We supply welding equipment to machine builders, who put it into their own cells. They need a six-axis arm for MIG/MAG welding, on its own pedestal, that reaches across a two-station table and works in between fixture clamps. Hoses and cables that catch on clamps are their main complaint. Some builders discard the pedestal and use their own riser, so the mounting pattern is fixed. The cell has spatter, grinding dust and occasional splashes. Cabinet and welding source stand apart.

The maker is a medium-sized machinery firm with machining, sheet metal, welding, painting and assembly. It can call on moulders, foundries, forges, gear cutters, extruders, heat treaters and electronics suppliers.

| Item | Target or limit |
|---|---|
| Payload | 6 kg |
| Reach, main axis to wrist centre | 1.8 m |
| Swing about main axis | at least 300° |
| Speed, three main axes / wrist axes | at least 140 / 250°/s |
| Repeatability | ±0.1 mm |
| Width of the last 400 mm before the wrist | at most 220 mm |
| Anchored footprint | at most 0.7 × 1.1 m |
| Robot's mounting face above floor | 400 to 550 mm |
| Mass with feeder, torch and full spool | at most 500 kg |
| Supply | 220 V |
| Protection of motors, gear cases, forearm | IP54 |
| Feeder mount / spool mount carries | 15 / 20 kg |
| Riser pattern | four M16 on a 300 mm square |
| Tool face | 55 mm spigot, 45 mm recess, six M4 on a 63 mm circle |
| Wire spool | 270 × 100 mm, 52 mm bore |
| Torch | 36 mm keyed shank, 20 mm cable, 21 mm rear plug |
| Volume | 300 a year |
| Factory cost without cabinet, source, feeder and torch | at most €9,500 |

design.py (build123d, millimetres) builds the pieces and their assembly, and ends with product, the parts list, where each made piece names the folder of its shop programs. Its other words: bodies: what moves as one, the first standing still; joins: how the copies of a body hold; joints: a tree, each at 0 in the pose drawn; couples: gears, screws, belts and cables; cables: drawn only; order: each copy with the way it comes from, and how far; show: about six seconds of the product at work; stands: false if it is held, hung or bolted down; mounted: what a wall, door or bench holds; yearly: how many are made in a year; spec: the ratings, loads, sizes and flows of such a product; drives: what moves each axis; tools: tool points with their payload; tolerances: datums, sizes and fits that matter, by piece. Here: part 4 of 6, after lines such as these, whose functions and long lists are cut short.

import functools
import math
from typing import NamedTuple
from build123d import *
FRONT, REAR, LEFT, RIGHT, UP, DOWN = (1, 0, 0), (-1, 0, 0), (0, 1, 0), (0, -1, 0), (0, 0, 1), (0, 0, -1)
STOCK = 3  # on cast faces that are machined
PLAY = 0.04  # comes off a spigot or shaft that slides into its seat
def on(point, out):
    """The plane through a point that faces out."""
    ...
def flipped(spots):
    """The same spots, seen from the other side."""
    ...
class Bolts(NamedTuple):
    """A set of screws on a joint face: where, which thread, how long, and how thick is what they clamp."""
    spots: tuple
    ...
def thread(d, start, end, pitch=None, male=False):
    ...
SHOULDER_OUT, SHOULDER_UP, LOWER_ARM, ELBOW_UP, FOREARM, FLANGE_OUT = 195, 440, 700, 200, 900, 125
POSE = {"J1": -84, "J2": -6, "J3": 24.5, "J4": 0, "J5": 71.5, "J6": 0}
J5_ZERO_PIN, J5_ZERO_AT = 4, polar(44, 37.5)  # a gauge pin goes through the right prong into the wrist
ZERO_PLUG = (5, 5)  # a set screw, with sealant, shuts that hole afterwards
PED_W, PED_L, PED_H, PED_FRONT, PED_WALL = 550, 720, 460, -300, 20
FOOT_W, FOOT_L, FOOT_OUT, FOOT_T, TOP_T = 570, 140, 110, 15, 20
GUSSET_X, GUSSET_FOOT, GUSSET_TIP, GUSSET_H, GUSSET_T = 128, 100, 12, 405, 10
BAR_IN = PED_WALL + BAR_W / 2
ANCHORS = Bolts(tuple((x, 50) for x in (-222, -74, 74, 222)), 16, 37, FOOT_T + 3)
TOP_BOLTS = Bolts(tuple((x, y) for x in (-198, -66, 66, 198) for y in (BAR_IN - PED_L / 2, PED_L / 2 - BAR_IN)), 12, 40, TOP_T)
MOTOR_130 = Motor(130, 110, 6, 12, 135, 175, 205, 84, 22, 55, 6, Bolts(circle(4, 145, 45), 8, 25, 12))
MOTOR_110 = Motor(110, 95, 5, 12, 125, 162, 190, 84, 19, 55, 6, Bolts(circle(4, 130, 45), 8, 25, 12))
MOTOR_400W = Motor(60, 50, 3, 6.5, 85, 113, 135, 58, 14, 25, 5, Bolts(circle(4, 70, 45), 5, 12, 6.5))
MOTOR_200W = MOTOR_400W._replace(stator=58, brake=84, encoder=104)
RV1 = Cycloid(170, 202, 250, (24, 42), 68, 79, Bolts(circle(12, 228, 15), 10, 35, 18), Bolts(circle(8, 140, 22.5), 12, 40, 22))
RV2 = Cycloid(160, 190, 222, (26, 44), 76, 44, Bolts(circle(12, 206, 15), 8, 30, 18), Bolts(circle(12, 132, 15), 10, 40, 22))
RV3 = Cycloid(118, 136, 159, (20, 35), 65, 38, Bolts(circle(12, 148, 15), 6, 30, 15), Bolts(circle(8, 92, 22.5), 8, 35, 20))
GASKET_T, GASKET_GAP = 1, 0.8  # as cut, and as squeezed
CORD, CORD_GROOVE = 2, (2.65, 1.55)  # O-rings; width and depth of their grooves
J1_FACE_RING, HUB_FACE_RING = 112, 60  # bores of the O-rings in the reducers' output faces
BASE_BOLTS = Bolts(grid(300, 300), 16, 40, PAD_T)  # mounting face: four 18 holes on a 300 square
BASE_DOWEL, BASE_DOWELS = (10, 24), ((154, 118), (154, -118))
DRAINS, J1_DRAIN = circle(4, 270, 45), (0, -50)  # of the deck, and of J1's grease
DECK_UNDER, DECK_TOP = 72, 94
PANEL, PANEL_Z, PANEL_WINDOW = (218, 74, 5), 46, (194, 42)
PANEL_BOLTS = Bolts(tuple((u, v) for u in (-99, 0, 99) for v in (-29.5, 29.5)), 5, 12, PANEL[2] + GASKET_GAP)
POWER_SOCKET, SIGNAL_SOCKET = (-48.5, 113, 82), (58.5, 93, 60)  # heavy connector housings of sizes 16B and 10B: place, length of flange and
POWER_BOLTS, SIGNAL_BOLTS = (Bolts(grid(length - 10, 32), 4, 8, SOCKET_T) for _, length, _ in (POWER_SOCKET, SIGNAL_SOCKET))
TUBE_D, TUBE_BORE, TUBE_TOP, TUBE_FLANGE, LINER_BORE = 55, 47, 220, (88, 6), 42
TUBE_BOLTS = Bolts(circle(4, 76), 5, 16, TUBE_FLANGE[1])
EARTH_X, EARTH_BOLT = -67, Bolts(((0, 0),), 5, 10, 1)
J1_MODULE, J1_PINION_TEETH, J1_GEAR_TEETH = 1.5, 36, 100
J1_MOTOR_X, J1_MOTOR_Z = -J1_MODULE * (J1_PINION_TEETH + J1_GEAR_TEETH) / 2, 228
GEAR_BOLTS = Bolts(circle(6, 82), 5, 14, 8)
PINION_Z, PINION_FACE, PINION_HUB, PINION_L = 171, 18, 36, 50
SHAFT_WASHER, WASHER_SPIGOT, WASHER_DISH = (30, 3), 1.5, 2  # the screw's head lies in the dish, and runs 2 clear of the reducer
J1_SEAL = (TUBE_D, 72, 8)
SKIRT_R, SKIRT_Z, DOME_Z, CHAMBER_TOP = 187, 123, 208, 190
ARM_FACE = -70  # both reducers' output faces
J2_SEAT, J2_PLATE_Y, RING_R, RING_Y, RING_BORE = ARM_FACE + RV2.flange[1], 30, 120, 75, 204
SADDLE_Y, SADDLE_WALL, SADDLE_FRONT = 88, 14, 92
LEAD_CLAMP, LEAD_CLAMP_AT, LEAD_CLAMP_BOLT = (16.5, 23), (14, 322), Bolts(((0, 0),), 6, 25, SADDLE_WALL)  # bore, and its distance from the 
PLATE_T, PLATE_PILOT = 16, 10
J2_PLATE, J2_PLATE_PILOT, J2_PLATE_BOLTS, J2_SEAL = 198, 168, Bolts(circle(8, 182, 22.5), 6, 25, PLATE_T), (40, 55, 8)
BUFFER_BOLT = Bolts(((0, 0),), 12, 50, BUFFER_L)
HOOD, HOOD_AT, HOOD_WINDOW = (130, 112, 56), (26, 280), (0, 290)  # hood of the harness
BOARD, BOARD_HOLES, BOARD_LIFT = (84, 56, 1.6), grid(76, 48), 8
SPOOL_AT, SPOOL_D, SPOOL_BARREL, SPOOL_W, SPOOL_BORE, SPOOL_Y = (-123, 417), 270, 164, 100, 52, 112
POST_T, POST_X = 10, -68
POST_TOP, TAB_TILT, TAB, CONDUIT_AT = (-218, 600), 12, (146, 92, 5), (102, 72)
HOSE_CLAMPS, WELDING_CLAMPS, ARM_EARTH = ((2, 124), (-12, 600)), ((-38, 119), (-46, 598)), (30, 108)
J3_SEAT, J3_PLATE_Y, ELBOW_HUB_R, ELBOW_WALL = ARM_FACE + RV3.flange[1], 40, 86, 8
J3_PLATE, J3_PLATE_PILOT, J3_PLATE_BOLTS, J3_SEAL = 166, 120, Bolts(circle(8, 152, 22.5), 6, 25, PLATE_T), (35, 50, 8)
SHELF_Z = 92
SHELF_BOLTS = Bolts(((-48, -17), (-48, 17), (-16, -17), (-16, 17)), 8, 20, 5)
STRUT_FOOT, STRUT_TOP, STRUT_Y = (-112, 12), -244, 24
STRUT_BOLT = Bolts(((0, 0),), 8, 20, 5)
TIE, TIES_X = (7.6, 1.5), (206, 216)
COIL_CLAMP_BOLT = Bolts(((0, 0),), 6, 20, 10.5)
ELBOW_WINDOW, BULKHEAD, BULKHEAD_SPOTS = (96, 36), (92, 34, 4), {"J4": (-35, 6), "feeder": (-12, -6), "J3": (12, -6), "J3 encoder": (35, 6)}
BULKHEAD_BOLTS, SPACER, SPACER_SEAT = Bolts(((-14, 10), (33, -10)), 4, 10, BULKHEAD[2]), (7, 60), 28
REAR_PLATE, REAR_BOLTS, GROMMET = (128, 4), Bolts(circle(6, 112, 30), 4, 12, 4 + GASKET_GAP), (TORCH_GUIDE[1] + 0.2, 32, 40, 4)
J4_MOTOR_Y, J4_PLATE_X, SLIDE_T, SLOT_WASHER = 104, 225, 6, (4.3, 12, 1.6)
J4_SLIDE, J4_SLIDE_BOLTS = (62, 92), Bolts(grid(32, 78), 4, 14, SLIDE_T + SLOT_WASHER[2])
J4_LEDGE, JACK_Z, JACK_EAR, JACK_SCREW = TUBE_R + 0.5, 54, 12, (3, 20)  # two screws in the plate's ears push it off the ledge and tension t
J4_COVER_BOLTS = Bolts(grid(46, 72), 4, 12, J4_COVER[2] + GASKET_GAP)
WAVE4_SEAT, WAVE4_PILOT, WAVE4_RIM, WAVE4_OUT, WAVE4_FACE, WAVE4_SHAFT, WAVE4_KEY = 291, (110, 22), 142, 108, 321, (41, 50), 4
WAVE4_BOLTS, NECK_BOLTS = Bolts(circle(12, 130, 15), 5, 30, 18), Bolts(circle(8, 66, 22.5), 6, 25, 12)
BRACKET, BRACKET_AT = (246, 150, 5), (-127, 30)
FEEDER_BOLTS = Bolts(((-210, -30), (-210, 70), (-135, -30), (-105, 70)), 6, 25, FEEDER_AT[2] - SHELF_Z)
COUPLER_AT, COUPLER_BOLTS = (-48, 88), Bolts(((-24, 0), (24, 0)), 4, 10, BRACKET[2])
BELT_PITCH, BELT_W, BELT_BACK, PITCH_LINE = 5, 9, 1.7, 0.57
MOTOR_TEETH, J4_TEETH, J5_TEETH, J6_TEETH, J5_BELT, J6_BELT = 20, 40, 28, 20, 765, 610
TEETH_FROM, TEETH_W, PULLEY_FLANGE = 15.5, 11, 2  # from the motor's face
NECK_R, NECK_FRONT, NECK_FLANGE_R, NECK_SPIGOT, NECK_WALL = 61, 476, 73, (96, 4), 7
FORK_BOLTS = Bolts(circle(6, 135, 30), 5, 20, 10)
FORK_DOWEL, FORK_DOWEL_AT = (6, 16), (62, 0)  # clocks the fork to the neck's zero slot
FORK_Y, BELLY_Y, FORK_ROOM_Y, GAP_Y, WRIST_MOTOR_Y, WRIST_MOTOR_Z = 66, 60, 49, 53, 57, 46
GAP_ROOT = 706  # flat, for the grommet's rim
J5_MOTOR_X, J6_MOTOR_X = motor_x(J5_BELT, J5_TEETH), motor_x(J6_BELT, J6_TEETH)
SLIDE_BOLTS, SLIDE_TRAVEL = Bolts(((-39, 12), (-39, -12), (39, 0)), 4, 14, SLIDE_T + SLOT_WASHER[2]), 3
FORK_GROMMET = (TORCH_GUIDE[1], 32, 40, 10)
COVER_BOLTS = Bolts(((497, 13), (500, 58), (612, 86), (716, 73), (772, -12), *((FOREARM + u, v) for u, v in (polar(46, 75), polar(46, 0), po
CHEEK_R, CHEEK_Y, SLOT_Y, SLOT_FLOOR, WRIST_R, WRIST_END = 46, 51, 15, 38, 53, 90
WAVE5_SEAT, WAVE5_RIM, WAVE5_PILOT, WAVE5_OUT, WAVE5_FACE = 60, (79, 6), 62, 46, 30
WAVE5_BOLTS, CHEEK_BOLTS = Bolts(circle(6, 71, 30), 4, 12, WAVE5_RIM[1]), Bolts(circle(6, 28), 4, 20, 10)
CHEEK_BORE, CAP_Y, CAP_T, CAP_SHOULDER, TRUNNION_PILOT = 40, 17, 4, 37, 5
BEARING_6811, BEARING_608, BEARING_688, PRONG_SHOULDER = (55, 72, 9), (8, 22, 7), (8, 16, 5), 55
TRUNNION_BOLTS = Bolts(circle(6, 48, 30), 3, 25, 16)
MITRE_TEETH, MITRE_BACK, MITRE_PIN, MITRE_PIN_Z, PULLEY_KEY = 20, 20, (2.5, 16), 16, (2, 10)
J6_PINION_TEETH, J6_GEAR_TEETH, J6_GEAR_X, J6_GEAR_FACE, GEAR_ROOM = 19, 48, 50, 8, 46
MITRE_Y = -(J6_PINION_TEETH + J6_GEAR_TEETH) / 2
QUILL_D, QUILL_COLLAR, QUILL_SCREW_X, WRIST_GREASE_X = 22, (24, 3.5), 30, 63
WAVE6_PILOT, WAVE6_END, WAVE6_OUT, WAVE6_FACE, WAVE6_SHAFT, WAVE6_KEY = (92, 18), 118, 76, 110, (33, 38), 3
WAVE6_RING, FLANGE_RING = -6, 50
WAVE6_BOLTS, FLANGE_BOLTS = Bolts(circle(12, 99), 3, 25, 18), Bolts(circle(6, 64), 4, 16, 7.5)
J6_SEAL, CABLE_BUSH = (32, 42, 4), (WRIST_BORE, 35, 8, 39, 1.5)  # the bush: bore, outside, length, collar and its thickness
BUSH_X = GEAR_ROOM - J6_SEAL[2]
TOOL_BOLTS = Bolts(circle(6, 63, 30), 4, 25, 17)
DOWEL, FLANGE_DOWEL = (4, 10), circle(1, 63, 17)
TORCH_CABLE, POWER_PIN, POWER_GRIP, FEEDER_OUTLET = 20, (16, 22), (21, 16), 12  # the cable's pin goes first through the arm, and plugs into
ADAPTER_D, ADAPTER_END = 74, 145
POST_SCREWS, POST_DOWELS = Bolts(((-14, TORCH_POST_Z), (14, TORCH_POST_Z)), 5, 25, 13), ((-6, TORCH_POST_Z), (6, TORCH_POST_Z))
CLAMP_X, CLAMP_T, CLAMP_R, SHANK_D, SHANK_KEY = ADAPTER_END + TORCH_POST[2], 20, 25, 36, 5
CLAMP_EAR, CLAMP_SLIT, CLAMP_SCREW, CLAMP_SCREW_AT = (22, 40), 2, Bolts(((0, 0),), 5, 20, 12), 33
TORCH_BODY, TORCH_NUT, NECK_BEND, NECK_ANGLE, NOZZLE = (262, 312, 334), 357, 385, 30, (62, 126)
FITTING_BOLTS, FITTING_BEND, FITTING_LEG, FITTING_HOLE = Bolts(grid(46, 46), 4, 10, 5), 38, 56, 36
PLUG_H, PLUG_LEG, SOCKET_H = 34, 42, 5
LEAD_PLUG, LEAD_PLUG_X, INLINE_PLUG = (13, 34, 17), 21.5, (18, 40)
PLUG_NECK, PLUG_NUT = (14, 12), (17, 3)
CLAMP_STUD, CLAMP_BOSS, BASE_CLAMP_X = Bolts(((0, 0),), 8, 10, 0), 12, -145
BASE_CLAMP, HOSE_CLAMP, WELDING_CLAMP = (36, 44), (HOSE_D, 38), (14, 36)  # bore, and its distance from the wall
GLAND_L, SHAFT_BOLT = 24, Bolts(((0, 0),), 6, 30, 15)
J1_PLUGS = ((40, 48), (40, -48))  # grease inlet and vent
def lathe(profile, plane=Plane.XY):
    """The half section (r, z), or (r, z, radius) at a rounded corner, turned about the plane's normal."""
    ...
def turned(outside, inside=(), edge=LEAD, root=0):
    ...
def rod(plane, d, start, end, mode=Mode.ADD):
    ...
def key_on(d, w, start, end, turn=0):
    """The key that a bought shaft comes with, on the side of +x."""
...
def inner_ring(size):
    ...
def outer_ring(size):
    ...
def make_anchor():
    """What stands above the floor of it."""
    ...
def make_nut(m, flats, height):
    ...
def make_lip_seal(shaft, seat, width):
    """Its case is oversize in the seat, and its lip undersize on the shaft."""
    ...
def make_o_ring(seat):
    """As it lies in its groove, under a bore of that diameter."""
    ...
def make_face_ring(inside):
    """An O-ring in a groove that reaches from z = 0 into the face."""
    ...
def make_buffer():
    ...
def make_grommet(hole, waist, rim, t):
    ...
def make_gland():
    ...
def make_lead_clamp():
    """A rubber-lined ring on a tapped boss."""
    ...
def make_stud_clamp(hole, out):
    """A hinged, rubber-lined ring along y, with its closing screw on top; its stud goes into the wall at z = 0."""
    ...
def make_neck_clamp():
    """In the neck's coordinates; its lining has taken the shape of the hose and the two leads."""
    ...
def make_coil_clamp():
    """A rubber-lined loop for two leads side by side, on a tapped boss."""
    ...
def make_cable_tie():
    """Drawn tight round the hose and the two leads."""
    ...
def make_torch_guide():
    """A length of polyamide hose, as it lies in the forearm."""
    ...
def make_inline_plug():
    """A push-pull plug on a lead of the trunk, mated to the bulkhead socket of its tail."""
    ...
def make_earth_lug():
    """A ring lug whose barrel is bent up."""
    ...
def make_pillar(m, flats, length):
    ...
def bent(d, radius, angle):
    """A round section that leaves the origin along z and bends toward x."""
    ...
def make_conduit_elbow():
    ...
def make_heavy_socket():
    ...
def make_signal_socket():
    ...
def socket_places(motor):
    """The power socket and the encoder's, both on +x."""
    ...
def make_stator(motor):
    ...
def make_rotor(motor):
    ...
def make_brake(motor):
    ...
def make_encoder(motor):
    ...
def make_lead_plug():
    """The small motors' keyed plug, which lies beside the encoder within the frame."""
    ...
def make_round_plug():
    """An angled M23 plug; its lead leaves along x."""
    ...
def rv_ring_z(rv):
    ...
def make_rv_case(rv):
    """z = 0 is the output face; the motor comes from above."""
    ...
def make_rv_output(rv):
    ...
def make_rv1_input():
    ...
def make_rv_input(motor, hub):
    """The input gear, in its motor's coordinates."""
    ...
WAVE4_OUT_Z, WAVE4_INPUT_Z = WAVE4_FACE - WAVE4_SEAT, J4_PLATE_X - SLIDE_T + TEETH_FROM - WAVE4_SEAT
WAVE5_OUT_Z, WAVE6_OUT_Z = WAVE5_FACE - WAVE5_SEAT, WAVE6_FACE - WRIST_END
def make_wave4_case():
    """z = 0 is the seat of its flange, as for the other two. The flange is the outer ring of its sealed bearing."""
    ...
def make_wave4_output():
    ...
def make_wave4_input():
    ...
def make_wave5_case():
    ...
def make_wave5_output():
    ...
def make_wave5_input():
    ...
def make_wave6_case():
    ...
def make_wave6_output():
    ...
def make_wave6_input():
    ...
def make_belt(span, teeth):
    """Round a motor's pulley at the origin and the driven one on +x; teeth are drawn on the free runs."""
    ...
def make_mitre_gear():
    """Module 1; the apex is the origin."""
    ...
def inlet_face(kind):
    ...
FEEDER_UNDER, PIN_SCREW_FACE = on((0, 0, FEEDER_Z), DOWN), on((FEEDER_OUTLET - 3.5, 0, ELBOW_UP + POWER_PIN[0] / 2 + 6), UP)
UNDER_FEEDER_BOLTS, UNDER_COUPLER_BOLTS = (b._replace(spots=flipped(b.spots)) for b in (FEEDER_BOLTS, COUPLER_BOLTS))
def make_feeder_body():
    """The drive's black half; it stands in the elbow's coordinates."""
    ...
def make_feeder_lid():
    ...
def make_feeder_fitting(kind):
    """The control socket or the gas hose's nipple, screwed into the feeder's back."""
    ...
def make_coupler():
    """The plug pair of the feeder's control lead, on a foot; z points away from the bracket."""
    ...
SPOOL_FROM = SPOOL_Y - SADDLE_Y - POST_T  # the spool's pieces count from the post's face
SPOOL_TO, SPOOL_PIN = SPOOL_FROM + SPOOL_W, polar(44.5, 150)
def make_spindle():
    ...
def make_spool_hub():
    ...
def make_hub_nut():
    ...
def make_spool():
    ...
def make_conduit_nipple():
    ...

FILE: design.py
def make_power_pin():
    """The torch cable's rear end; z = 0 is the feeder's outlet."""
    with BuildPart() as pin:
        turned([(POWER_PIN[0], -POWER_PIN[1], 0), (POWER_GRIP[0], 0, POWER_GRIP[1])], edge=1)
    return pin.part


NECK_RADIUS = 50
NECK_TIP = Pos(0, 0, NECK_BEND) * Pos(NECK_RADIUS, 0, 0) * Rot(0, NECK_ANGLE, 0) * Pos(-NECK_RADIUS, 0, 0)
WIRE_TIP = (NECK_TIP * Pos(0, 0, NOZZLE[1] + 12)).position


def make_torch(part):
    """The torch's pieces, counted along the J6 axis from the wrist centre; its neck bends toward x."""
    (body, collar, nut), shoulder = TORCH_BODY, CLAMP_X + CLAMP_T
    with BuildPart() as piece:
        if part == "connector":
            turned([(TORCH_CABLE + 2, ADAPTER_END + 6, 175), (26, 175, CLAMP_X + 0.5), (SHANK_D, CLAMP_X + 0.5, shoulder), (SHANK_D + 5, shoulder, shoulder + 3)], edge=1)
            key_on(SHANK_D, SHANK_KEY, CLAMP_X + 3, shoulder, 90)
        elif part == "union":
            hexagon(XY, 30, shoulder + 3, body)
        elif part == "body":
            turned([(40, body, body + 8), (52, body + 8, collar)], edge=2)
        elif part == "collar":
            turned([(44, collar, nut - 8), (48, nut - 8, nut)], edge=1.5)
        elif part == "nut":
            hexagon(XY, 32, nut, TORCH_NUT)
        elif part == "neck":
            rod(XY, 18, TORCH_NUT, NECK_BEND)
            add(Pos(0, 0, NECK_BEND) * bent(18, NECK_RADIUS, NECK_ANGLE))
            rod(Plane(NECK_TIP), 18, 0, NOZZLE[0])
        elif part == "nozzle":
            add(lathe([(7, NOZZLE[0]), (8.5, NOZZLE[0]), (8.5, NOZZLE[1] - 25), (7, NOZZLE[1]), (5.8, NOZZLE[1]), (7, NOZZLE[1] - 25)], Plane(NECK_TIP)))
        else:
            add(lathe([(0, NOZZLE[0]), (5, NOZZLE[0]), (5, NOZZLE[1] - 30), (3, NOZZLE[1] - 28), (3, NOZZLE[1] - 2), (0.6, NOZZLE[1]), (0.6, NOZZLE[1] + 12), (0, NOZZLE[1] + 12)], Plane(NECK_TIP)))
    return piece.part


# ================================================================ where the links stand
GROUND = Location()
BASE = Pos(0, 0, PED_H) * Rot(0, 0, -90)
TURRET = BASE * Rot(0, 0, POSE["J1"])
ARM = TURRET * Pos(SHOULDER_OUT, 0, SHOULDER_UP) * Rot(0, POSE["J2"], 0)
ELBOW = ARM * Pos(0, 0, LOWER_ARM) * Rot(0, POSE["J3"], 0)
FORK = ELBOW * Pos(0, 0, ELBOW_UP) * Rot(POSE["J4"], 0, 0)
WRIST = FORK * Pos(FOREARM, 0, 0) * Rot(0, POSE["J5"], 0)
TOOL = WRIST * Rot(POSE["J6"], 0, 0)


def at(frame, plane, z=0, turn=0):
    return frame * plane.location * Pos(0, 0, z) * Rot(0, 0, turn)


FLIP = Rot(180, 0, 0)
SIDEWAYS = Rot(-90, 0, 0)  # z along y, for a set screw
FEET = [Pos(0, PED_FRONT) * Rot(0, 0, 180), Pos(0, PED_FRONT + PED_L)]
ANCHORS_AT = [foot * Pos(u, v) for foot in FEET for u, v in ANCHORS.spots]
PANEL_AT = at(BASE, PANEL_FACE, GASKET_GAP)
EARTH_AT, ARM_EARTH_AT = at(BASE, moved(TUBE_FACE, EARTH_X, 0)), at(ARM, moved(ARM_PAD_FACE, *ARM_EARTH), 0, -90)
SOCKETS = [PANEL_AT * Pos(y, 0, PANEL[2]) for y, _, _ in (POWER_SOCKET, SIGNAL_SOCKET)]
BASE_CLAMP_AT = at(BASE, BASE_CLAMP_FACE, 0, 90)
HOSE_CLAMPS_AT, WELDING_CLAMPS_AT = ([at(ARM, moved(ARM_PAD_FACE, u, v)) for u, v in spots] for spots in (HOSE_CLAMPS, WELDING_CLAMPS))
RV1_AT, RV2_AT, RV3_AT = BASE * Pos(0, 0, DECK_TOP), at(TURRET, on((SHOULDER_OUT, ARM_FACE, SHOULDER_UP), LEFT)), at(ELBOW, on((0, ARM_FACE, 0), LEFT))
RV1_CASE_AT, RV2_OUT_AT, RV3_OUT_AT = TURRET * Pos(0, 0, DECK_TOP), at(ARM, on((0, ARM_FACE, 0), LEFT)), at(ARM, on((0, ARM_FACE, LOWER_ARM), LEFT))
PLATE2_AT, PLATE3_AT = at(TURRET, J2_PLATE_FACE), at(ELBOW, J3_PLATE_FACE)
M1, M2, M3 = at(TURRET, J1_MOTOR_FACE) * FLIP, PLATE2_AT * Pos(0, 0, PLATE_T) * FLIP * Rot(0, 0, 180), PLATE3_AT * Pos(0, 0, PLATE_T) * FLIP * Rot(0, 0, -90)
M4, M5, M6 = at(ELBOW, J4_SLIDE_FACE, SLIDE_T) * FLIP * Rot(0, 0, -90), at(FORK, J5_SLIDE_FACE, 0, 90), at(FORK, J6_SLIDE_FACE, 0, -90)
ROTOR1 = M1 * Rot(0, 0, 180 / J1_PINION_TEETH)
PLUG_TURNS = ((M1, MOTOR_130, (90, -90)), (M2, MOTOR_130, (180, 180)), (M3, MOTOR_110, (0, 0)))
POWER_PLUGS, ENCODER_PLUGS = ([at(m, socket_places(motor)[k], 0, turns[k]) for m, motor, turns in PLUG_TURNS] for k in (0, 1))
HOOD_ON, BATTERY_ON, ELBOW_COVER_ON = at(TURRET, HOOD_FACE, GASKET_GAP), at(TURRET, BATTERY_FACE, GASKET_GAP), at(ELBOW, ELBOW_COVER_FACE, GASKET_GAP)
REAR_PLATE_ON, SQUEEZE = at(ELBOW, REAR_FACE, GASKET_GAP), (GASKET_GAP - GASKET_T) / 2
GLANDS = [at(BATTERY_ON, BATTERY_GLAND), at(HOOD_ON, HOOD_GLAND), *(at(ELBOW_COVER_ON, place) for place in ELBOW_GLANDS)]
FITTINGS = [HOOD_ON * Pos(*HOOD_OUTLET, HOOD[2]), at(ELBOW, HOSE_FACE, 0, 180)]
BOARD_AT = at(TURRET, BATTERY_FACE, BOARD_LIFT)
POST_AT = at(TURRET, on((0, SADDLE_Y + POST_T, 0), RIGHT))
TAB_AT = TURRET * Pos(POST_TOP[0], SADDLE_Y, POST_TOP[1]) * Rot(0, -TAB_TILT, 0) * Pos(6, 0, TAB[2]) * Rot(0, 180, 0)
NIPPLE_AT, SPOOL_ON = TAB_AT * Pos(*CONDUIT_AT, 0) * FLIP, at(TURRET, on((SPOOL_AT[0], SADDLE_Y + POST_T, SPOOL_AT[1]), LEFT))
WAVE4_AT, WAVE4_OUT_AT, NECK_AT = at(ELBOW, WAVE4_FACE_ON), at(FORK, FOREARM_AXIS, WAVE4_SEAT), at(FORK, FOREARM_AXIS)
WAVE5_AT, WAVE5_OUT_AT = at(FORK, WAVE5_FACE_ON), at(WRIST, on((0, WAVE5_SEAT, 0), LEFT))
WAVE6_AT, WAVE6_OUT_AT, TOOL_AXIS = at(WRIST, WAVE6_FACE_ON), at(TOOL, WAVE6_FACE_ON), at(TOOL, FOREARM_AXIS)
TRUNNION_AT, QUILL_AT = at(WRIST, TRUNNION_FACE), at(WRIST, on((MITRE_BACK, MITRE_Y, 0), FRONT))
PINION6_AT = at(WRIST, on((0, MITRE_Y, 0), FRONT), 0, 180 / J6_PINION_TEETH)
SHAFT6_AT = at(WRIST, on((0, MITRE_Y, 0), RIGHT), 0, 180 / MITRE_TEETH - 180 / J6_PINION_TEETH)
GEAR6_AT, TORCH_AT = at(WRIST, FOREARM_AXIS, J6_GEAR_X), TOOL_AXIS * Rot(0, 0, -90)
MOTOR_PULLEYS = [m * Pos(0, 0, TEETH_FROM) for m in (M4, M5, M6)]
PULLEY4_AT, PULLEY5_AT, PULLEY6_AT = WAVE4_AT * Pos(0, 0, WAVE4_INPUT_Z), WAVE5_AT * Pos(0, 0, PULLEY_Y - WAVE5_SEAT), SHAFT6_AT * Pos(0, 0, SHAFT6_PULLEY)
BEARINGS_608, BEARINGS_688 = [TRUNNION_AT * Pos(0, 0, z) for z in TRUNNION_SEATS], [QUILL_AT * Pos(0, 0, z) for z in (0, QUILL_L - BEARING_688[2])]
BEARING_6811_AT = TRUNNION_AT * Pos(0, 0, PRONG_SHOULDER - CHEEK_Y)
COUPLER_ON = at(ELBOW, on((*COUPLER_AT, SHELF_Z), DOWN))
BELT_FROM = TEETH_FROM + (TEETH_W - BELT_W) / 2
BULKHEAD_AT = ELBOW_COVER_ON * Pos(0, 0, SPACER_SEAT - SPACER[1] - BULKHEAD[2])
INLINE_PLUGS = {lead: BULKHEAD_AT * Pos(u, v, PLUG_NECK[1] - INLINE_PLUG[1]) for lead, (u, v) in BULKHEAD_SPOTS.items()}


def wrist_belt(face, x):
    """Its span, and its place."""
    slope = math.degrees(math.atan2(WRIST_MOTOR_Z, FOREARM - x))
    return math.hypot(FOREARM - x, WRIST_MOTOR_Z), at(FORK, face, BELT_FROM, slope * face.z_dir.Y)


(SPAN5, BELT5_AT), (SPAN6, BELT6_AT) = wrist_belt(J5_SLIDE_FACE, J5_MOTOR_X), wrist_belt(J6_SLIDE_FACE, J6_MOTOR_X)


def set_screw_at(place, z, seat, length):
    return place * Pos(0, seat + length, z) * SIDEWAYS


PINION_BOLT = Bolts(CENTRE, 6, 16, SHAFT_WASHER[1] - WASHER_DISH + PINION_L + MOTOR_130.spigot + 1 - MOTOR_130.reach)
BOARD_BOLTS = Bolts(BOARD_HOLES, 3, 6, BOARD[2])
JACK_BOLTS = Bolts(((0, -JACK_Z), (0, JACK_Z)), *JACK_SCREW, JACK_SCREW[1])
# name: body, its screws, and the joint faces that they stand on
# All are grade 12.9; they and the set screws take thread locker, and sealant where a thread opens into grease.
SCREWS = {
    "Base bolt": ("ground", BASE_BOLTS, [BASE]),
    "Connector plate screw": ("ground", PANEL_BOLTS, [at(BASE, PANEL_FACE)]),
    "Socket screw": ("ground", POWER_BOLTS, SOCKETS[:1]),
    "Signal socket screw": ("ground", SIGNAL_BOLTS, SOCKETS[1:]),
    "J1 buffer screw": ("ground", BUFFER_BOLT, [at(BASE, STOP_FACE)]),
    "Guide tube screw": ("ground", TUBE_BOLTS, [at(BASE, TUBE_FACE)]),
    "Earth screw": ("ground", EARTH_BOLT, [EARTH_AT]),
    "J1 carrier screw": ("ground", RV1.output_bolts, [at(BASE, J1_OUT_FACE)]),
    "J1 case screw": ("turret", RV1.case_bolts, [at(TURRET, J1_CASE_FACE)]),
    "Centre gear screw": ("J1 centre gear", GEAR_BOLTS, [at(TURRET, GEAR_FACE)]),
    "J1 pinion screw": ("J1 rotor", PINION_BOLT, [ROTOR1 * Pos(0, 0, MOTOR_130.reach)]),
    "J1 motor screw": ("turret", MOTOR_130.bolts, [M1 * FLIP]),
    "J2 case screw": ("turret", RV2.case_bolts, [at(TURRET, J2_CASE_FACE)]),
    "J2 plate screw": ("turret", J2_PLATE_BOLTS, [PLATE2_AT]),
    "J2 input screw": ("J2 rotor", SHAFT_BOLT, [M2 * Pos(0, 0, MOTOR_130.reach)]),
    "J2 motor screw": ("turret", MOTOR_130.bolts, [M2 * FLIP]),
    "J2 buffer screw": ("turret", BUFFER_BOLT, [at(TURRET, on((x, J2_SEAT, z), RIGHT)) for x, z in J2_BUFFERS]),
    "Lead clamp screw": ("turret", LEAD_CLAMP_BOLT, [at(TURRET, LEAD_CLAMP_FACE)]),
    "Hood screw": ("turret", HOOD_BOLTS, [at(TURRET, HOOD_FACE)]),
    "Hood elbow screw": ("turret", FITTING_BOLTS, FITTINGS[:1]),
    "Battery box screw": ("turret", BATTERY_BOLTS, [at(TURRET, BATTERY_FACE)]),
    "Board screw": ("turret", BOARD_BOLTS, [BOARD_AT]),
    "Spool post screw": ("turret", LEFT_POST_BOLTS, [at(TURRET, POST_FACE)]),
    "J2 output screw": ("lower arm", RV2.output_bolts, [at(ARM, LOW_HUB_FACE)]),
    "J3 output screw": ("lower arm", RV3.output_bolts, [at(ARM, TOP_HUB_FACE)]),
    "Arm earth screw": ("lower arm", EARTH_BOLT, [ARM_EARTH_AT]),
    "J3 case screw": ("elbow", RV3.case_bolts, [at(ELBOW, J3_CASE_FACE)]),
    "J3 plate screw": ("elbow", J3_PLATE_BOLTS, [PLATE3_AT]),
    "J3 input screw": ("J3 rotor", SHAFT_BOLT, [M3 * Pos(0, 0, MOTOR_110.reach)]),
    "J3 motor screw": ("elbow", MOTOR_110.bolts, [M3 * FLIP]),
    "J3 buffer screw": ("elbow", BUFFER_BOLT, [at(ELBOW, on((x, J3_SEAT, z), RIGHT)) for x, z in J3_BUFFERS]),
    "Inlet elbow screw": ("elbow", FITTING_BOLTS, FITTINGS[1:]),
    "Elbow cover screw": ("elbow", ELBOW_COVER_BOLTS, [at(ELBOW, ELBOW_COVER_FACE)]),
    "Bulkhead screw": ("elbow", BULKHEAD_BOLTS._replace(spots=flipped(BULKHEAD_BOLTS.spots)), [BULKHEAD_AT * Pos(0, 0, BULKHEAD[2]) * FLIP]),
    "Coil clamp screw": ("elbow", COIL_CLAMP_BOLT, [at(ELBOW, COIL_CLAMP_FACE)]),
    "Rear plate screw": ("elbow", REAR_BOLTS, [at(ELBOW, REAR_FACE)]),
    "J4 motor screw": ("elbow", MOTOR_400W.bolts, [M4 * FLIP]),
    "J4 plate screw": ("elbow", J4_SLIDE_BOLTS, [at(ELBOW, J4_SLIDE_FACE)]),
    "J4 jack screw": ("elbow", JACK_BOLTS, [at(ELBOW, on((J4_PLATE_X - SLIDE_T / 2, J4_LEDGE, ELBOW_UP), LEFT))]),
    "J4 cover screw": ("elbow", J4_COVER_BOLTS, [at(ELBOW, J4_COVER_FACE)]),
    "J4 case screw": ("elbow", WAVE4_BOLTS, [WAVE4_AT]),
    "Bracket screw": ("elbow", SHELF_BOLTS, [at(ELBOW, SHELF_FACE)]),
    "Strut screw": ("elbow", STRUT_BOLT, [at(ELBOW, STRUT_FACE)]),
    "Feeder screw": ("elbow", UNDER_FEEDER_BOLTS, [at(ELBOW, FEEDER_UNDER)]),
    "Coupler screw": ("elbow", COUPLER_BOLTS, [COUPLER_ON * FLIP]),
    "J4 output screw": ("forearm", NECK_BOLTS, [NECK_AT * Pos(0, 0, WAVE4_FACE)]),
    "Fork screw": ("forearm", FORK_BOLTS, [at(FORK, FORK_FACE)]),
    "J5 motor screw": ("forearm", MOTOR_200W.bolts, [M5 * FLIP]),
    "J6 motor screw": ("forearm", MOTOR_200W.bolts, [M6 * FLIP]),
    "J5 plate screw": ("forearm", SLIDE_BOLTS, [at(FORK, J5_SLIDE_FACE)]),
    "J6 plate screw": ("forearm", SLIDE_BOLTS, [at(FORK, J6_SLIDE_FACE)]),
    "J5 case screw": ("forearm", WAVE5_BOLTS, [WAVE5_AT]),
    "Left cover screw": ("forearm", LEFT_COVER_BOLTS, [at(FORK, FORK_LEFT)]),
    "Right cover screw": ("forearm", COVER_BOLTS, [at(FORK, FORK_RIGHT)]),
    "J5 output screw": ("wrist", CHEEK_BOLTS, [at(WRIST, CHEEK_FACE)]),
    "Trunnion screw": ("wrist", TRUNNION_BOLTS, [TRUNNION_AT]),
    "J6 case screw": ("wrist", WAVE6_BOLTS, [WAVE6_AT]),
    "Flange screw": ("flange", FLANGE_BOLTS, [TOOL_AXIS * Pos(0, 0, WAVE6_FACE)]),
    "Adapter screw": ("flange", TOOL_BOLTS, [TOOL_AXIS * Pos(0, 0, TOOL_FACE)]),
    "Post screw": ("flange", REAR_POST_SCREWS, [TOOL_AXIS * Pos(0, 0, ADAPTER_END) * FLIP]),
    "Clamp fixing screw": ("flange", POST_SCREWS, [TOOL_AXIS * Pos(0, 0, CLAMP_X)]),
    "Clamp screw": ("flange", CLAMP_SCREW, [at(TOOL_AXIS * Pos(0, 0, CLAMP_X), CLAMP_SCREW_FACE)]),
}


def screws(name):
    _, bolts, faces = SCREWS[name]
    return [face * head * make_cap_screw(bolts.m, bolts.length) for face in faces for head in bolts.heads(XY)]


def slot_washers(joint):
    _, bolts, (face,) = SCREWS[f"{joint} plate screw"]
    return [face * Pos(u, v, SLIDE_T) * make_ring(*SLOT_WASHER) for u, v in bolts.spots]


def copies(piece, places):
    return [place * piece for place in places]


if __name__ == "__main__":
    stops, plug = [face for joint in ("J2", "J3", "J1") for face in SCREWS[f"{joint} buffer screw"][2]], make_round_plug()
    assembly = Compound(children=[
        *copies(make_foot_plate(), FEET),  # Foot plate
        *copies(make_end_wall(), [foot * Pos(0, 0, FOOT_T) * Rot(90, 0, 0) for foot in FEET]),  # End wall
        *copies(make_gusset(), [at(foot, on((x - GUSSET_T / 2, 0, FOOT_T), FRONT)) for foot in FEET for x in (-GUSSET_X, GUSSET_X)]),  # Gusset
        *copies(make_top_bar(), [foot * Pos(0, -BAR_IN, PED_H - 2 * TOP_T) for foot in FEET]),  # Top bar
        PED_TOP.location * make_top_plate(),  # Top plate-1
        *copies(make_hex_bolt(TOP_BOLTS.m, TOP_BOLTS.length), TOP_BOLTS.heads(PED_TOP)),  # Top plate bolt
        *copies(make_ring(17, 30, 3), [place * Pos(0, 0, FOOT_T) for place in ANCHORS_AT]),  # Anchor washer
        *copies(make_anchor(), ANCHORS_AT),  # Anchor
        *copies(make_nut(16, 24, 14.8), [place * Pos(0, 0, ANCHORS.grip) for place in ANCHORS_AT]),  # Anchor nut
        *copies(make_pin(*BASE_DOWEL), [BASE * Pos(x, y, -BASE_DOWEL[1] / 2) for x, y in BASE_DOWELS]),  # Base dowel
        BASE * make_base(),  # Base-1
        at(BASE, PANEL_FACE, SQUEEZE) * make_connector_gasket(),  # Connector gasket-1

        PANEL_AT * make_connector_plate(),  # Connector plate-1
        SOCKETS[0] * make_heavy_socket(),  # Heavy socket-1
        SOCKETS[1] * make_signal_socket(),  # Signal socket-1
        *copies(make_earth_lug(), (EARTH_AT, ARM_EARTH_AT)),  # Earth lug
        BASE_CLAMP_AT * make_stud_clamp(*BASE_CLAMP),  # Base clamp-1
        BASE * Pos(0, 0, TUBE_TOP) * make_tube_liner(),  # Tube liner-1
        BASE * Pos(0, 0, DECK_UNDER) * make_guide_tube(),  # Guide tube-1
        BASE * Pos(0, 0, DECK_UNDER + TUBE_RING) * make_o_ring(TUBE_D),  # Guide tube O-ring-1
        RV1_AT * make_rv_output(RV1),  # J1 reducer carrier-1
        RV1_CASE_AT * make_rv_case(RV1),  # J1 reducer case-1
        RV1_CASE_AT * make_rv1_input(),  # J1 reducer input-1
        RV1_CASE_AT * Pos(0, 0, rv_ring_z(RV1)) * make_o_ring(RV1.pilot),  # J1 O-ring-1
        RV1_AT * make_face_ring(J1_FACE_RING),  # J1 face O-ring-1
        M1 * make_face_ring(MOTOR_130.pilot),  # J1 motor O-ring-1
        at(TURRET, GEAR_FACE) * make_centre_gear(),  # Centre gear-1
        TURRET * make_turret(),  # Turret-1
        TURRET * Pos(0, 0, CHAMBER_TOP + J1_SEAL[2]) * FLIP * make_lip_seal(*J1_SEAL),  # J1 lip seal-1
        *copies(make_stator(MOTOR_130), (M1, M2)),  # Motor 2 kW stator
        *copies(make_rotor(MOTOR_130), (ROTOR1, M2)),  # Motor 2 kW rotor
        *copies(make_brake(MOTOR_130), (M1, M2)),  # Motor 2 kW brake
        *copies(make_encoder(MOTOR_130), (M1, M2)),  # Motor 2 kW encoder
        ROTOR1 * Pos(0, 0, J1_MOTOR_Z - PINION_Z - PINION_L) * make_j1_pinion(),  # J1 pinion-1
        ROTOR1 * Pos(0, 0, J1_MOTOR_Z - PINION_Z) * make_shaft_washer(),  # Shaft washer-1
        RV2_AT * make_rv_case(RV2),  # J2 reducer case-1
        RV2_OUT_AT * make_rv_output(RV2),  # J2 reducer output-1
        M2 * make_rv_input(MOTOR_130, J2_SEAL[0]),  # J2 reducer input-1
        RV2_AT * Pos(0, 0, rv_ring_z(RV2)) * make_o_ring(RV2.pilot),  # J2 O-ring-1
        PLATE2_AT * make_j2_motor_plate(),  # J2 motor plate-1
        PLATE2_AT * Pos(0, 0, -PLATE_PILOT / 2) * make_o_ring(J2_PLATE_PILOT),  # J2 plate O-ring-1
        M2 * Pos(0, 0, MOTOR_130.spigot + 0.5) * make_lip_seal(*J2_SEAL),  # J2 lip seal-1
        *copies(make_buffer(), stops),  # Buffer
        *copies(make_stop_bush(), stops),  # Stop bush
        HOOD_ON * make_harness_hood(),  # Harness hood-1
        at(TURRET, LEAD_CLAMP_FACE) * make_lead_clamp(),  # Lead clamp-1
        at(TURRET, HOOD_FACE, SQUEEZE) * make_hood_gasket(),  # Hood gasket-1
        BATTERY_ON * make_battery_box(),  # Battery box-1
        at(TURRET, BATTERY_FACE, SQUEEZE) * make_battery_box_gasket(),  # Battery box gasket-1
        *copies(make_pillar(3, 5.5, BOARD_LIFT), [at(TURRET, moved(BATTERY_FACE, u, v)) for u, v in BOARD_HOLES]),  # Board pillar
        BOARD_AT * make_battery_board(),  # Battery board-1
        *copies(make_gland(), GLANDS),  # Gland
        *copies(make_conduit_elbow(), FITTINGS),  # Conduit elbow
        *copies(plug, POWER_PLUGS),  # Power plug
        *copies(plug, ENCODER_PLUGS),  # Encoder plug
        *copies(make_set_screw(8, 8), [*(TURRET * Pos(x, y, DOME_Z + 6) for x, y in J1_PLUGS), at(TURRET, J2_GREASE), at(ARM, LOW_HUB_FACE, RV2.output_bolts.grip + STOCK), at(ARM, TOP_HUB_FACE, RV3.output_bolts.grip + STOCK),
                                        at(ELBOW, J3_GREASE), *(at(WRIST, face) for face in WRIST_GREASE), at(BASE, on((*J1_DRAIN, DECK_UNDER), DOWN)), at(WRIST, MITRE_GREASE)]),  # Grease plug
        POST_AT * make_spool_post(),  # Spool post-1
        TAB_AT * make_conduit_tab(),  # Conduit tab-1
        NIPPLE_AT * make_conduit_nipple(),  # Conduit nipple-1
        *copies(make_nut(12, 18, 10.8), (SPOOL_ON * Pos(0, 0, -POST_T) * FLIP, NIPPLE_AT * Pos(0, 0, -TAB[2]) * FLIP)),  # Nut
        SPOOL_ON * make_spindle(),  # Spool spindle-1
        SPOOL_ON * make_spool_hub(),  # Spool hub-1
        SPOOL_ON * Pos(0, 0, SPOOL_TO) * make_hub_nut(),  # Hub nut-1
        SPOOL_ON * Pos(0, 0, SPOOL_FROM) * make_spool(),  # Spool-1
        SPOOL_ON * Pos(0, 0, SPOOL_FROM + 5) * make_ring(SPOOL_BARREL, SPOOL_D - 8, SPOOL_W - 10),  # Welding wire-1
        ARM * make_lower_arm(),  # Lower arm-1
        *copies(make_stud_clamp(*HOSE_CLAMP), HOSE_CLAMPS_AT),  # Harness clamp
        *copies(make_stud_clamp(*WELDING_CLAMP), WELDING_CLAMPS_AT),  # Welding lead clamp
        *copies(make_face_ring(HUB_FACE_RING), (RV2_OUT_AT, RV3_OUT_AT)),  # Hub O-ring
        RV3_AT * make_rv_case(RV3),  # J3 reducer case-1
        RV3_OUT_AT * make_rv_output(RV3),  # J3 reducer output-1
        M3 * make_rv_input(MOTOR_110, J3_SEAL[0]),  # J3 reducer input-1
        RV3_AT * Pos(0, 0, rv_ring_z(RV3)) * make_o_ring(RV3.pilot),  # J3 O-ring-1
        ELBOW * make_elbow_housing(),  # Elbow housing-1
        PLATE3_AT * make_j3_motor_plate(),  # J3 motor plate-1
        PLATE3_AT * Pos(0, 0, -PLATE_PILOT / 2) * make_o_ring(J3_PLATE_PILOT),  # J3 plate O-ring-1
        M3 * Pos(0, 0, MOTOR_110.spigot + 0.5) * make_lip_seal(*J3_SEAL),  # J3 lip seal-1
        M3 * make_stator(MOTOR_110),  # Motor 1.2 kW stator-1
        M3 * make_rotor(MOTOR_110),  # Motor 1.2 kW rotor-1
        M3 * make_brake(MOTOR_110),  # Motor 1.2 kW brake-1
        M3 * make_encoder(MOTOR_110),  # Motor 1.2 kW encoder-1
        ELBOW_COVER_ON * make_elbow_cover(),  # Elbow cover-1
        at(ELBOW, ELBOW_COVER_FACE, SQUEEZE) * make_elbow_cover_gasket(),  # Elbow cover gasket-1
        REAR_PLATE_ON * make_rear_plate(),  # Rear plate-1
        at(ELBOW, REAR_FACE, SQUEEZE) * make_rear_gasket(),  # Rear gasket-1
        REAR_PLATE_ON * make_grommet(*GROMMET),  # Grommet-1
        *copies(make_inline_plug(), INLINE_PLUGS.values()),  # Inline plug
        BULKHEAD_AT * make_bulkhead(),  # Bulkhead-1
        *copies(make_nut(PLUG_NECK[0], *PLUG_NUT), [BULKHEAD_AT * Pos(u, v, BULKHEAD[2]) for u, v in BULKHEAD_SPOTS.values()]),  # Plug nut
        *copies(make_pillar(BULKHEAD_BOLTS.m, *SPACER), [ELBOW_COVER_ON * Pos(u, v, SPACER_SEAT) * FLIP for u, v in BULKHEAD_BOLTS.spots]),  # Bulkhead spacer
        at(ELBOW, COIL_CLAMP_FACE) * make_coil_clamp(),  # Coil clamp-1
        FORK * make_torch_guide(),  # Torch guide hose-1
        *copies(make_cable_tie(), [NECK_AT * Pos(0, 0, x) for x in TIES_X]),  # Cable tie
        NECK_AT * make_neck_clamp(),  # Neck clamp-1
        at(ELBOW, J4_SLIDE_FACE) * make_j4_motor_plate(),  # J4 motor plate-1
        M4 * make_stator(MOTOR_400W),  # Motor 400 W stator-1
        M4 * make_rotor(MOTOR_400W),  # Motor 400 W rotor-1
        M4 * make_brake(MOTOR_400W),  # Motor 400 W brake-1
        M4 * make_encoder(MOTOR_400W),  # Motor 400 W encoder-1
        M4 * Pos(0, 0, -MOTOR_400W.brake) * make_lead_plug(),  # Motor 400 W plug-1
        *copies(make_motor_pulley(), MOTOR_PULLEYS),  # Motor pulley
        *copies(make_set_screw(4, 6), [*(set_screw_at(p, MOTOR_HUB[1] + 4, MOTOR_200W.shaft / 2, 6) for p in MOTOR_PULLEYS), set_screw_at(PULLEY4_AT, J4_HUB[1] - 4.5, WAVE4_SHAFT[1] / 2 - 0.5, 6),
                                        at(WRIST, on((QUILL_SCREW_X, MITRE_Y, 0), RIGHT), (QUILL_D - PLAY / 2) / 2 + 6), at(ELBOW, PIN_SCREW_FACE)]),  # Set screw M4
        M4 * Pos(0, 0, BELT_FROM) * Rot(0, 0, -90) * make_belt(J4_MOTOR_Y, J4_TEETH),  # J4 belt-1
        PULLEY4_AT * make_j4_pulley(),  # J4 pulley-1
        WAVE4_AT * make_wave4_case(),  # J4 reducer case-1
        WAVE4_OUT_AT * make_wave4_output(),  # J4 reducer output-1
        WAVE4_AT * make_wave4_input(),  # J4 reducer input-1
        NECK_AT * Pos(0, 0, WAVE4_FACE) * make_j4_sleeve(),  # J4 sleeve-1
        at(ELBOW, J4_COVER_FACE, GASKET_GAP) * make_j4_belt_cover(),  # J4 belt cover-1
        at(ELBOW, J4_COVER_FACE, SQUEEZE) * make_j4_cover_gasket(),  # J4 cover gasket-1
        at(ELBOW, SHELF_FACE) * make_feeder_bracket(),  # Feeder bracket-1
        at(ELBOW, on((0, STRUT_Y + STRUT_BOLT.grip, 0), RIGHT)) * make_feeder_strut(),  # Feeder strut-1
        *copies(make_insulator(), [ELBOW * Pos(x, y, SHELF_Z + BRACKET[2]) for x, y in FEEDER_BOLTS.spots]),  # Insulator
        ELBOW * make_feeder_body(),  # Feeder body-1
        ELBOW * make_feeder_lid(),  # Feeder lid-1
        at(ELBOW, inlet_face("control")) * make_feeder_fitting("control"),  # Feeder socket-1
        at(ELBOW, inlet_face("gas")) * make_feeder_fitting("gas"),  # Feeder gas inlet-1
        COUPLER_ON * make_coupler(),  # Feeder coupler-1
        at(ELBOW, J4_AXIS, FEEDER_OUTLET) * make_power_pin(),  # Torch power pin-1
        NECK_AT * make_neck(),  # Neck-1
        NECK_AT * Pos(*FORK_DOWEL_AT, NECK_FRONT - FORK_DOWEL[1] / 2) * make_pin(*FORK_DOWEL),  # Fork dowel-1
        FORK * make_fork(),  # Fork-1
        at(FORK, moved(FORK_RIGHT, FOREARM + J5_ZERO_AT[0], J5_ZERO_AT[1])) * make_set_screw(*ZERO_PLUG),  # Zero hole plug-1
        NECK_AT * Pos(0, 0, GAP_ROOT - FORK_GROMMET[3]) * make_grommet(*FORK_GROMMET),  # Fork grommet-1
        *copies(make_wrist_motor_plate(), (at(FORK, J5_SLIDE_FACE), at(FORK, J6_SLIDE_FACE))),  # Wrist motor plate
        *copies(make_stator(MOTOR_200W), (M5, M6)),  # Motor 200 W stator
        *copies(make_rotor(MOTOR_200W), (M5, M6)),  # Motor 200 W rotor
        *copies(make_brake(MOTOR_200W), (M5, M6)),  # Motor 200 W brake
        *copies(make_encoder(MOTOR_200W), (M5, M6)),  # Motor 200 W encoder
        *copies(make_lead_plug(), [m * Pos(0, 0, -MOTOR_200W.brake) for m in (M5, M6)]),  # Motor 200 W plug
        BELT5_AT * make_belt(SPAN5, J5_TEETH),  # J5 belt-1
        BELT6_AT * make_belt(SPAN6, J6_TEETH),  # J6 belt-1
        PULLEY5_AT * make_wrist_pulley(),  # Wrist pulley-1
        PULLEY6_AT * make_j6_pulley(),  # J6 pulley-1
        at(SHAFT6_AT, KEY_FACE) * make_key(),  # Key-1
        *copies(make_set_screw(3, 6), [set_screw_at(p, z, WRIST_SHAFT / 2 - 0.5, 6) for p, z in ((PULLEY5_AT, WRIST_HUB[1] / 2), (PULLEY6_AT, TEETH_W / 2))]),  # Set screw M3x6
        *copies(make_belt_cover_gasket(), [at(FORK, on((0, y, 0), RIGHT), SQUEEZE) for y in (FORK_Y + GASKET_GAP, -FORK_Y)]),  # Belt cover gasket
        FORK * Pos(0, FORK_Y + GASKET_GAP, 0) * make_left_belt_cover(),  # Left belt cover-1
        FORK * Pos(0, -FORK_Y - GASKET_GAP, 0) * make_right_belt_cover(),  # Right belt cover-1
        WAVE5_AT * make_wave5_case(),  # J5 reducer case-1
        WAVE5_OUT_AT * make_wave5_output(),  # J5 reducer output-1
        WAVE5_AT * make_wave5_input(),  # J5 reducer input-1
        WRIST * make_wrist_housing(),  # Wrist housing-1
        at(WRIST, on((0, -CAP_Y, 0), RIGHT)) * make_ring(0, CHEEK_BORE + 0.2, CAP_T),  # Sealing cap-1
        BEARING_6811_AT * inner_ring(BEARING_6811),  # J5 bearing inner ring-1
        BEARING_6811_AT * outer_ring(BEARING_6811),  # J5 bearing outer ring-1
        TRUNNION_AT * make_trunnion(),  # Trunnion-1
        TRUNNION_AT * Pos(0, 0, -TRUNNION_PILOT / 2) * make_o_ring(CHEEK_BORE),  # Trunnion O-ring-1
        QUILL_AT * make_quill(),  # Quill-1
        *copies(inner_ring(BEARING_608), BEARINGS_608),  # Bearing 608 inner ring
        *copies(outer_ring(BEARING_608), BEARINGS_608),  # Bearing 608 outer ring
        *copies(inner_ring(BEARING_688), BEARINGS_688),  # Bearing 688 inner ring
        *copies(outer_ring(BEARING_688), BEARINGS_688),  # Bearing 688 outer ring
        SHAFT6_AT * make_j6_input_shaft(),  # J6 input shaft-1
        PINION6_AT * make_j6_pinion(),  # J6 pinion-1
        *copies(make_mitre_gear(), (SHAFT6_AT, PINION6_AT)),  # Mitre gear
        *copies(make_pin(*MITRE_PIN), [p * Pos(0, -MITRE_PIN[1] / 2, MITRE_PIN_Z) * SIDEWAYS for p in (SHAFT6_AT, PINION6_AT)]),  # Mitre pin
        set_screw_at(GEAR6_AT, J6_HUB[1] - 4, WAVE6_SHAFT[1] / 2 - 0.5, 4) * make_set_screw(3, 4),  # Set screw M3x4-1
        GEAR6_AT * make_j6_gear(),  # J6 gear-1
        at(WRIST, FOREARM_AXIS, GEAR_ROOM - J6_SEAL[2]) * make_lip_seal(*J6_SEAL),  # J6 lip seal-1
        at(WRIST, FOREARM_AXIS, BUSH_X) * make_cable_bush(),  # Cable bush-1
        WAVE6_AT * make_wave6_case(),  # J6 reducer case-1
        WAVE6_AT * Pos(0, 0, WAVE6_RING) * make_o_ring(WAVE6_PILOT[0]),  # J6 O-ring-1
        WAVE6_OUT_AT * make_wave6_output(),  # J6 reducer output-1
        WAVE6_AT * make_wave6_input(),  # J6 reducer input-1
        WAVE6_OUT_AT * Pos(0, 0, WAVE6_OUT_Z) * FLIP * make_face_ring(FLANGE_RING),  # Flange O-ring-1
        TOOL_AXIS * Pos(0, 0, WAVE6_FACE) * make_j6_sleeve(),  # J6 sleeve-1
        TOOL_AXIS * Pos(0, 0, WAVE6_FACE) * make_tool_flange(),  # Tool flange-1
        TOOL_AXIS * Pos(0, 0, TOOL_FACE) * make_torch_adapter(),  # Torch adapter-1
        TOOL_AXIS * Pos(0, 0, ADAPTER_END) * make_torch_post(),  # Torch post-1
        TOOL_AXIS * Pos(0, 0, CLAMP_X) * make_torch_clamp(),  # Torch clamp-1
        *copies(make_pin(*DOWEL), [TOOL_AXIS * Pos(u, v, z - DOWEL[1] / 2) for z, spots in ((WAVE6_FACE, FLANGE_DOWEL), (TOOL_FACE, FLANGE_DOWEL), (ADAPTER_END, POST_DOWELS), (CLAMP_X, POST_DOWELS)) for u, v in spots]),  # Dowel
        TORCH_AT * make_torch("connector"),  # Torch connector-1
        TORCH_AT * make_torch("union"),  # Torch union-1
        TORCH_AT * make_torch("body"),  # Torch body-1
        TORCH_AT * make_torch("collar"),  # Torch collar-1
        TORCH_AT * make_torch("nut"),  # Torch nut-1
        TORCH_AT * make_torch("neck"),  # Torch neck-1
        TORCH_AT * make_torch("nozzle"),  # Torch nozzle-1
        TORCH_AT * make_torch("tip"),  # Contact tip-1
        *slot_washers("J4"),  # J4 plate washer
        *slot_washers("J5"),  # J5 plate washer
        *slot_washers("J6"),  # J6 plate washer
        *screws("Base bolt"),  # Base bolt
        *screws("Connector plate screw"),  # Connector plate screw
        *screws("Socket screw"),  # Socket screw
        *screws("Signal socket screw"),  # Signal socket screw
        *screws("J1 buffer screw"),  # J1 buffer screw
        *screws("Guide tube screw"),  # Guide tube screw
        *screws("Earth screw"),  # Earth screw
        *screws("J1 carrier screw"),  # J1 carrier screw
        *screws("J1 case screw"),  # J1 case screw
        *screws("Centre gear screw"),  # Centre gear screw
        *screws("J1 pinion screw"),  # J1 pinion screw
        *screws("J1 motor screw"),  # J1 motor screw
        *screws("J2 case screw"),  # J2 case screw
        *screws("J2 plate screw"),  # J2 plate screw
        *screws("J2 input screw"),  # J2 input screw
        *screws("J2 motor screw"),  # J2 motor screw
        *screws("J2 buffer screw"),  # J2 buffer screw
        *screws("Lead clamp screw"),  # Lead clamp screw
        *screws("Hood screw"),  # Hood screw
        *screws("Hood elbow screw"),  # Hood elbow screw
        *screws("Battery box screw"),  # Battery box screw
        *screws("Board screw"),  # Board screw
        *screws("Spool post screw"),  # Spool post screw
        *screws("J2 output screw"),  # J2 output screw
        *screws("J3 output screw"),  # J3 output screw
        *screws("Arm earth screw"),  # Arm earth screw
        *screws("J3 case screw"),  # J3 case screw
        *screws("J3 plate screw"),  # J3 plate screw
        *screws("J3 input screw"),  # J3 input screw
        *screws("J3 motor screw"),  # J3 motor screw
        *screws("J3 buffer screw"),  # J3 buffer screw
        *screws("Inlet elbow screw"),  # Inlet elbow screw
        *screws("Elbow cover screw"),  # Elbow cover screw
        *screws("Bulkhead screw"),  # Bulkhead screw
        *screws("Coil clamp screw"),  # Coil clamp screw
        *screws("Rear plate screw"),  # Rear plate screw
        *screws("J4 motor screw"),  # J4 motor screw
        *screws("J4 plate screw"),  # J4 plate screw
        *screws("J4 jack screw"),  # J4 jack screw
        *screws("J4 cover screw"),  # J4 cover screw
        *screws("J4 case screw"),  # J4 case screw
        *screws("Bracket screw"),  # Bracket screw
        *screws("Strut screw"),  # Strut screw
        *screws("Feeder screw"),  # Feeder screw
        *screws("Coupler screw"),  # Coupler screw
        *screws("J4 output screw"),  # J4 output screw
        *screws("Fork screw"),  # Fork screw
        *screws("J5 motor screw"),  # J5 motor screw
        *screws("J6 motor screw"),  # J6 motor screw
        *screws("J5 plate screw"),  # J5 plate screw
        *screws("J6 plate screw"),  # J6 plate screw
        *screws("J5 case screw"),  # J5 case screw
        *screws("Left cover screw"),  # Left cover screw
        *screws("Right cover screw"),  # Right cover screw
        *screws("J5 output screw"),  # J5 output screw
        *screws("Trunnion screw"),  # Trunnion screw
        *screws("J6 case screw"),  # J6 case screw
        *screws("Flange screw"),  # Flange screw
        *screws("Adapter screw"),  # Adapter screw
        *screws("Post screw"),  # Post screw
        *screws("Clamp fixing screw"),  # Clamp fixing screw
        *screws("Clamp screw"),  # Clamp screw
    ])


# ================================================================ the product
ORANGE, BLACK = "#f4571a paint", "#1d1f22 paint"
IRON, ALU_CAST, ALU, S235, NBR = "ductile iron", "aluminium A356", "aluminium 6061-T6", "mild steel S235", "rubber NBR"
# The foundry delivers the A356 castings solution-treated and aged to T6.
MADE = {
    "Foot plate": (S235, BLACK), "End wall": (S235, BLACK), "Gusset": (S235, BLACK), "Top bar": (S235, BLACK), "Top plate": (S235, BLACK),
    "Base": (IRON, BLACK), "Connector plate": (S235, BLACK), "Connector gasket": (NBR, "black rubber"), "Guide tube": ("steel C45", "blackened steel"), "Tube liner": ("acetal (POM)", "white plastic"),
    "Centre gear": ("case-hardening steel 16MnCr5", "steel"), "J1 pinion": ("case-hardening steel 16MnCr5", "steel"), "Shaft washer": ("steel C45", "blackened steel"),
    "Turret": (IRON, ORANGE), "Stop bush": ("alloy steel 42CrMo4", "blackened steel"), "J2 motor plate": ("steel C45", "blackened steel"), "Harness hood": (ALU_CAST, ORANGE), "Hood gasket": (NBR, "black rubber"),
    "Battery box": (ALU_CAST, ORANGE), "Battery box gasket": (NBR, "black rubber"), "Battery board": ("FR4", "green plastic"), "Spool post": (S235, BLACK), "Conduit tab": (S235, BLACK),
    "Lower arm": (IRON, ORANGE), "Elbow housing": (ALU_CAST, ORANGE), "J3 motor plate": (ALU, "#1d1f22 paint"), "Elbow cover": (ALU_CAST, ORANGE), "Elbow cover gasket": (NBR, "black rubber"),
    "Rear plate": (ALU, ORANGE), "Rear gasket": (NBR, "black rubber"), "J4 motor plate": (ALU, "aluminium"), "Motor pulley": (ALU, "aluminium"), "J4 pulley": (ALU, "aluminium"), "J4 sleeve": ("acetal (POM)", "white plastic"),
    "J4 belt cover": (ALU, ORANGE), "J4 cover gasket": (NBR, "black rubber"), "Feeder bracket": (S235, BLACK), "Feeder strut": (S235, BLACK), "Insulator": ("phenolic laminate", "#3a2a20 plastic"),
    "Neck": (ALU_CAST, ORANGE), "Fork": (ALU_CAST, ORANGE), "Wrist motor plate": (ALU, "aluminium"), "Wrist pulley": (ALU, "aluminium"), "J6 pulley": (ALU, "aluminium"),
    "Belt cover gasket": (NBR, "black rubber"), "Left belt cover": (ALU_CAST, ORANGE), "Right belt cover": (ALU_CAST, ORANGE),
    "Wrist housing": (ALU_CAST, ORANGE), "Trunnion": ("steel C45", "steel"), "Quill": ("steel C45", "steel"), "J6 input shaft": ("alloy steel 42CrMo4", "steel"),
    "J6 pinion": ("case-hardening steel 16MnCr5", "steel"), "J6 gear": ("case-hardening steel 16MnCr5", "steel"), "J6 sleeve": ("stainless steel 304", "stainless steel"),
    "Cable bush": ("acetal (POM)", "white plastic"),
    "Tool flange": ("steel C45", "blackened steel"), "Torch adapter": (ALU, "aluminium"), "Torch post": (ALU, "aluminium"), "Torch clamp": (ALU, "aluminium"), "Bulkhead": (ALU, "aluminium"),
}

def bought(name, finish, grams=None, material="steel", threads=None, **more):
    return {"bought": name, "finish": finish, "material": material, **({"grams": grams} if grams else {}), **({"threads": threads} if threads else {}), **more}


def socket_thread(place):
    return [thread(23, place.offset(SOCKET_H + 10).origin, place.offset(SOCKET_H).origin, 1, True)]


def servo(label, name, motor, grams):
    """The pieces of one servo motor; grams: stator, rotor, brake, encoder."""
    large = motor.frame > 100
    power, signal = socket_places(motor)
    pieces = {f"{label} stator": bought(name, "#25272c paint", grams[0], threads=socket_thread(power) * large),
              f"{label} rotor": bought(name, "steel", grams[1], threads=[thread(6, (0, 0, motor.reach), (0, 0, motor.reach - 19))] * large),
              f"{label} brake": bought(name, "#25272c paint", grams[2]),
              f"{label} encoder": bought(name, "#30343d paint", grams[3], "aluminium", socket_thread(signal) * large)}
    return pieces if large else {**pieces, f"{label} plug": bought(name, "black plastic", 15, "PA6")}


def reducer(joint, name, finish, grams, output, out_threads, in_threads=None):
    return {f"{joint} reducer case": bought(name, finish, grams[0]), f"{joint} reducer {output}": bought(name, "steel", grams[1], threads=out_threads),
            f"{joint} reducer input": bought(name, "steel", grams[2], threads=in_threads)}


def face_ring(inside):
    return bought(f"O-ring {inside:g} x {CORD} NBR 70", "black rubber", material=NBR)


def o_ring(seat):
    return face_ring(seat - 3.5)


def bearing(label, name, size, grams=(None, None)):
    return {f"{label} {ring} ring": bought("{} {} x {} x {}".format(name, *size), "steel", g) for ring, g in zip(("inner", "outer"), grams)}


def stud_clamp(size, grams, wall=XY):
    return bought(f"hinged rubber-lined cable clamp {size[0]}, with M8 stud", "blackened steel", grams, threads=[thread(CLAMP_STUD.m, wall.origin, wall.offset(-CLAMP_STUD.length).origin, male=True)])


def lip_seal(size):
    return bought("radial lip seal {} x {} x {} NBR".format(*size), "black rubber", material=NBR)


WITH = "with shaft seal, 24 V brake, thermal protector and 17-bit absolute encoder"
TORCH, FEED, HUB = "air-cooled robot MIG torch 350 A with collision switch and insulated shank", "four-roll robot wire feeder 24 V 80 W with gas valve, insulating case and M6 inserts", "spool hub 50 mm with friction brake"
SCREW_FINISH = {**dict.fromkeys(("J2 case screw", "J2 output screw", "J3 case screw", "J3 output screw", "J4 case screw", "Fork screw"), ORANGE), "Rear plate screw": "zinc steel", "J6 case screw": "zinc steel"}
BELTED = ("J4", "J5", "J6")
PLUG_THREAD = [thread(23, (0, 0, SOCKET_H + 1), (0, 0, SOCKET_H + 10), 1)]
PIECES = {
    **{name: {"folder": name.lower().replace(" ", "_"), "material": material, "finish": finish} for name, (material, finish) in MADE.items()},
    **{name: {"bought": f"ISO4762 M{bolts.m}x{bolts.length}", "finish": SCREW_FINISH.get(name, "blackened steel")} for name, (_, bolts, _) in SCREWS.items()},
    "Top plate bolt": {"bought": f"ISO4017 M12x{TOP_BOLTS.length}", "finish": "blackened steel"},
    "Anchor": bought("floor anchor stud M16", "blackened steel", threads=[thread(16, (0, 0, 0), (0, 0, ANCHORS.length), male=True)]),
    "Anchor nut": {"bought": "ISO4032 M16", "finish": "blackened steel"},
    **{f"{joint} plate washer": bought("heavy washer DIN 7349, 4.3 x 12 x 1.6", "zinc steel") for joint in BELTED},
    "Anchor washer": {"bought": "ISO7089 M16", "finish": "blackened steel"},
    "Nut": {"bought": "ISO4032 M12"}, "Set screw M4": {"bought": "ISO4026 M4x6"}, "Set screw M3x6": {"bought": "ISO4026 M3x6"}, "Set screw M3x4": {"bought": "ISO4026 M3x4"},
    **bearing("Bearing 608", "ball bearing 608-2RS", BEARING_608), **bearing("Bearing 688", "ball bearing 688-2RS", BEARING_688), **bearing("J5 bearing", "thin ball bearing 6811-2RS", BEARING_6811, (30, 53)),
    "Base dowel": {"bought": "ISO2338 {}x{}".format(*BASE_DOWEL)}, "Dowel": {"bought": "ISO2338 {}x{}".format(*DOWEL)}, "Fork dowel": {"bought": "ISO2338 {}x{}".format(*FORK_DOWEL)},
    "Zero hole plug": {"bought": "ISO4026 M{}x{}".format(*ZERO_PLUG)},
    "Mitre pin": bought("coiled spring pin ISO 8750, {} x {}".format(*MITRE_PIN), "blackened steel"), "Key": bought("parallel key DIN 6885 A, {0} x {0} x {1}".format(*PULLEY_KEY), "steel"),
    "Grease plug": bought("screw plug DIN 906 M8 x 1", "zinc steel", threads=[thread(8, (0, 0, 0), (0, 0, -8), 1, True)]),
    "Board pillar": bought("hexagon spacer M3 x 8, male-female", "brass", material="brass", threads=[thread(3, (0, 0, 0), (0, 0, -6), male=True), thread(3, (0, 0, BOARD_LIFT), (0, 0, 2))]),
    "Earth lug": bought("ring cable lug M5, 4 mm2, angled", "tin", 2, "copper"),
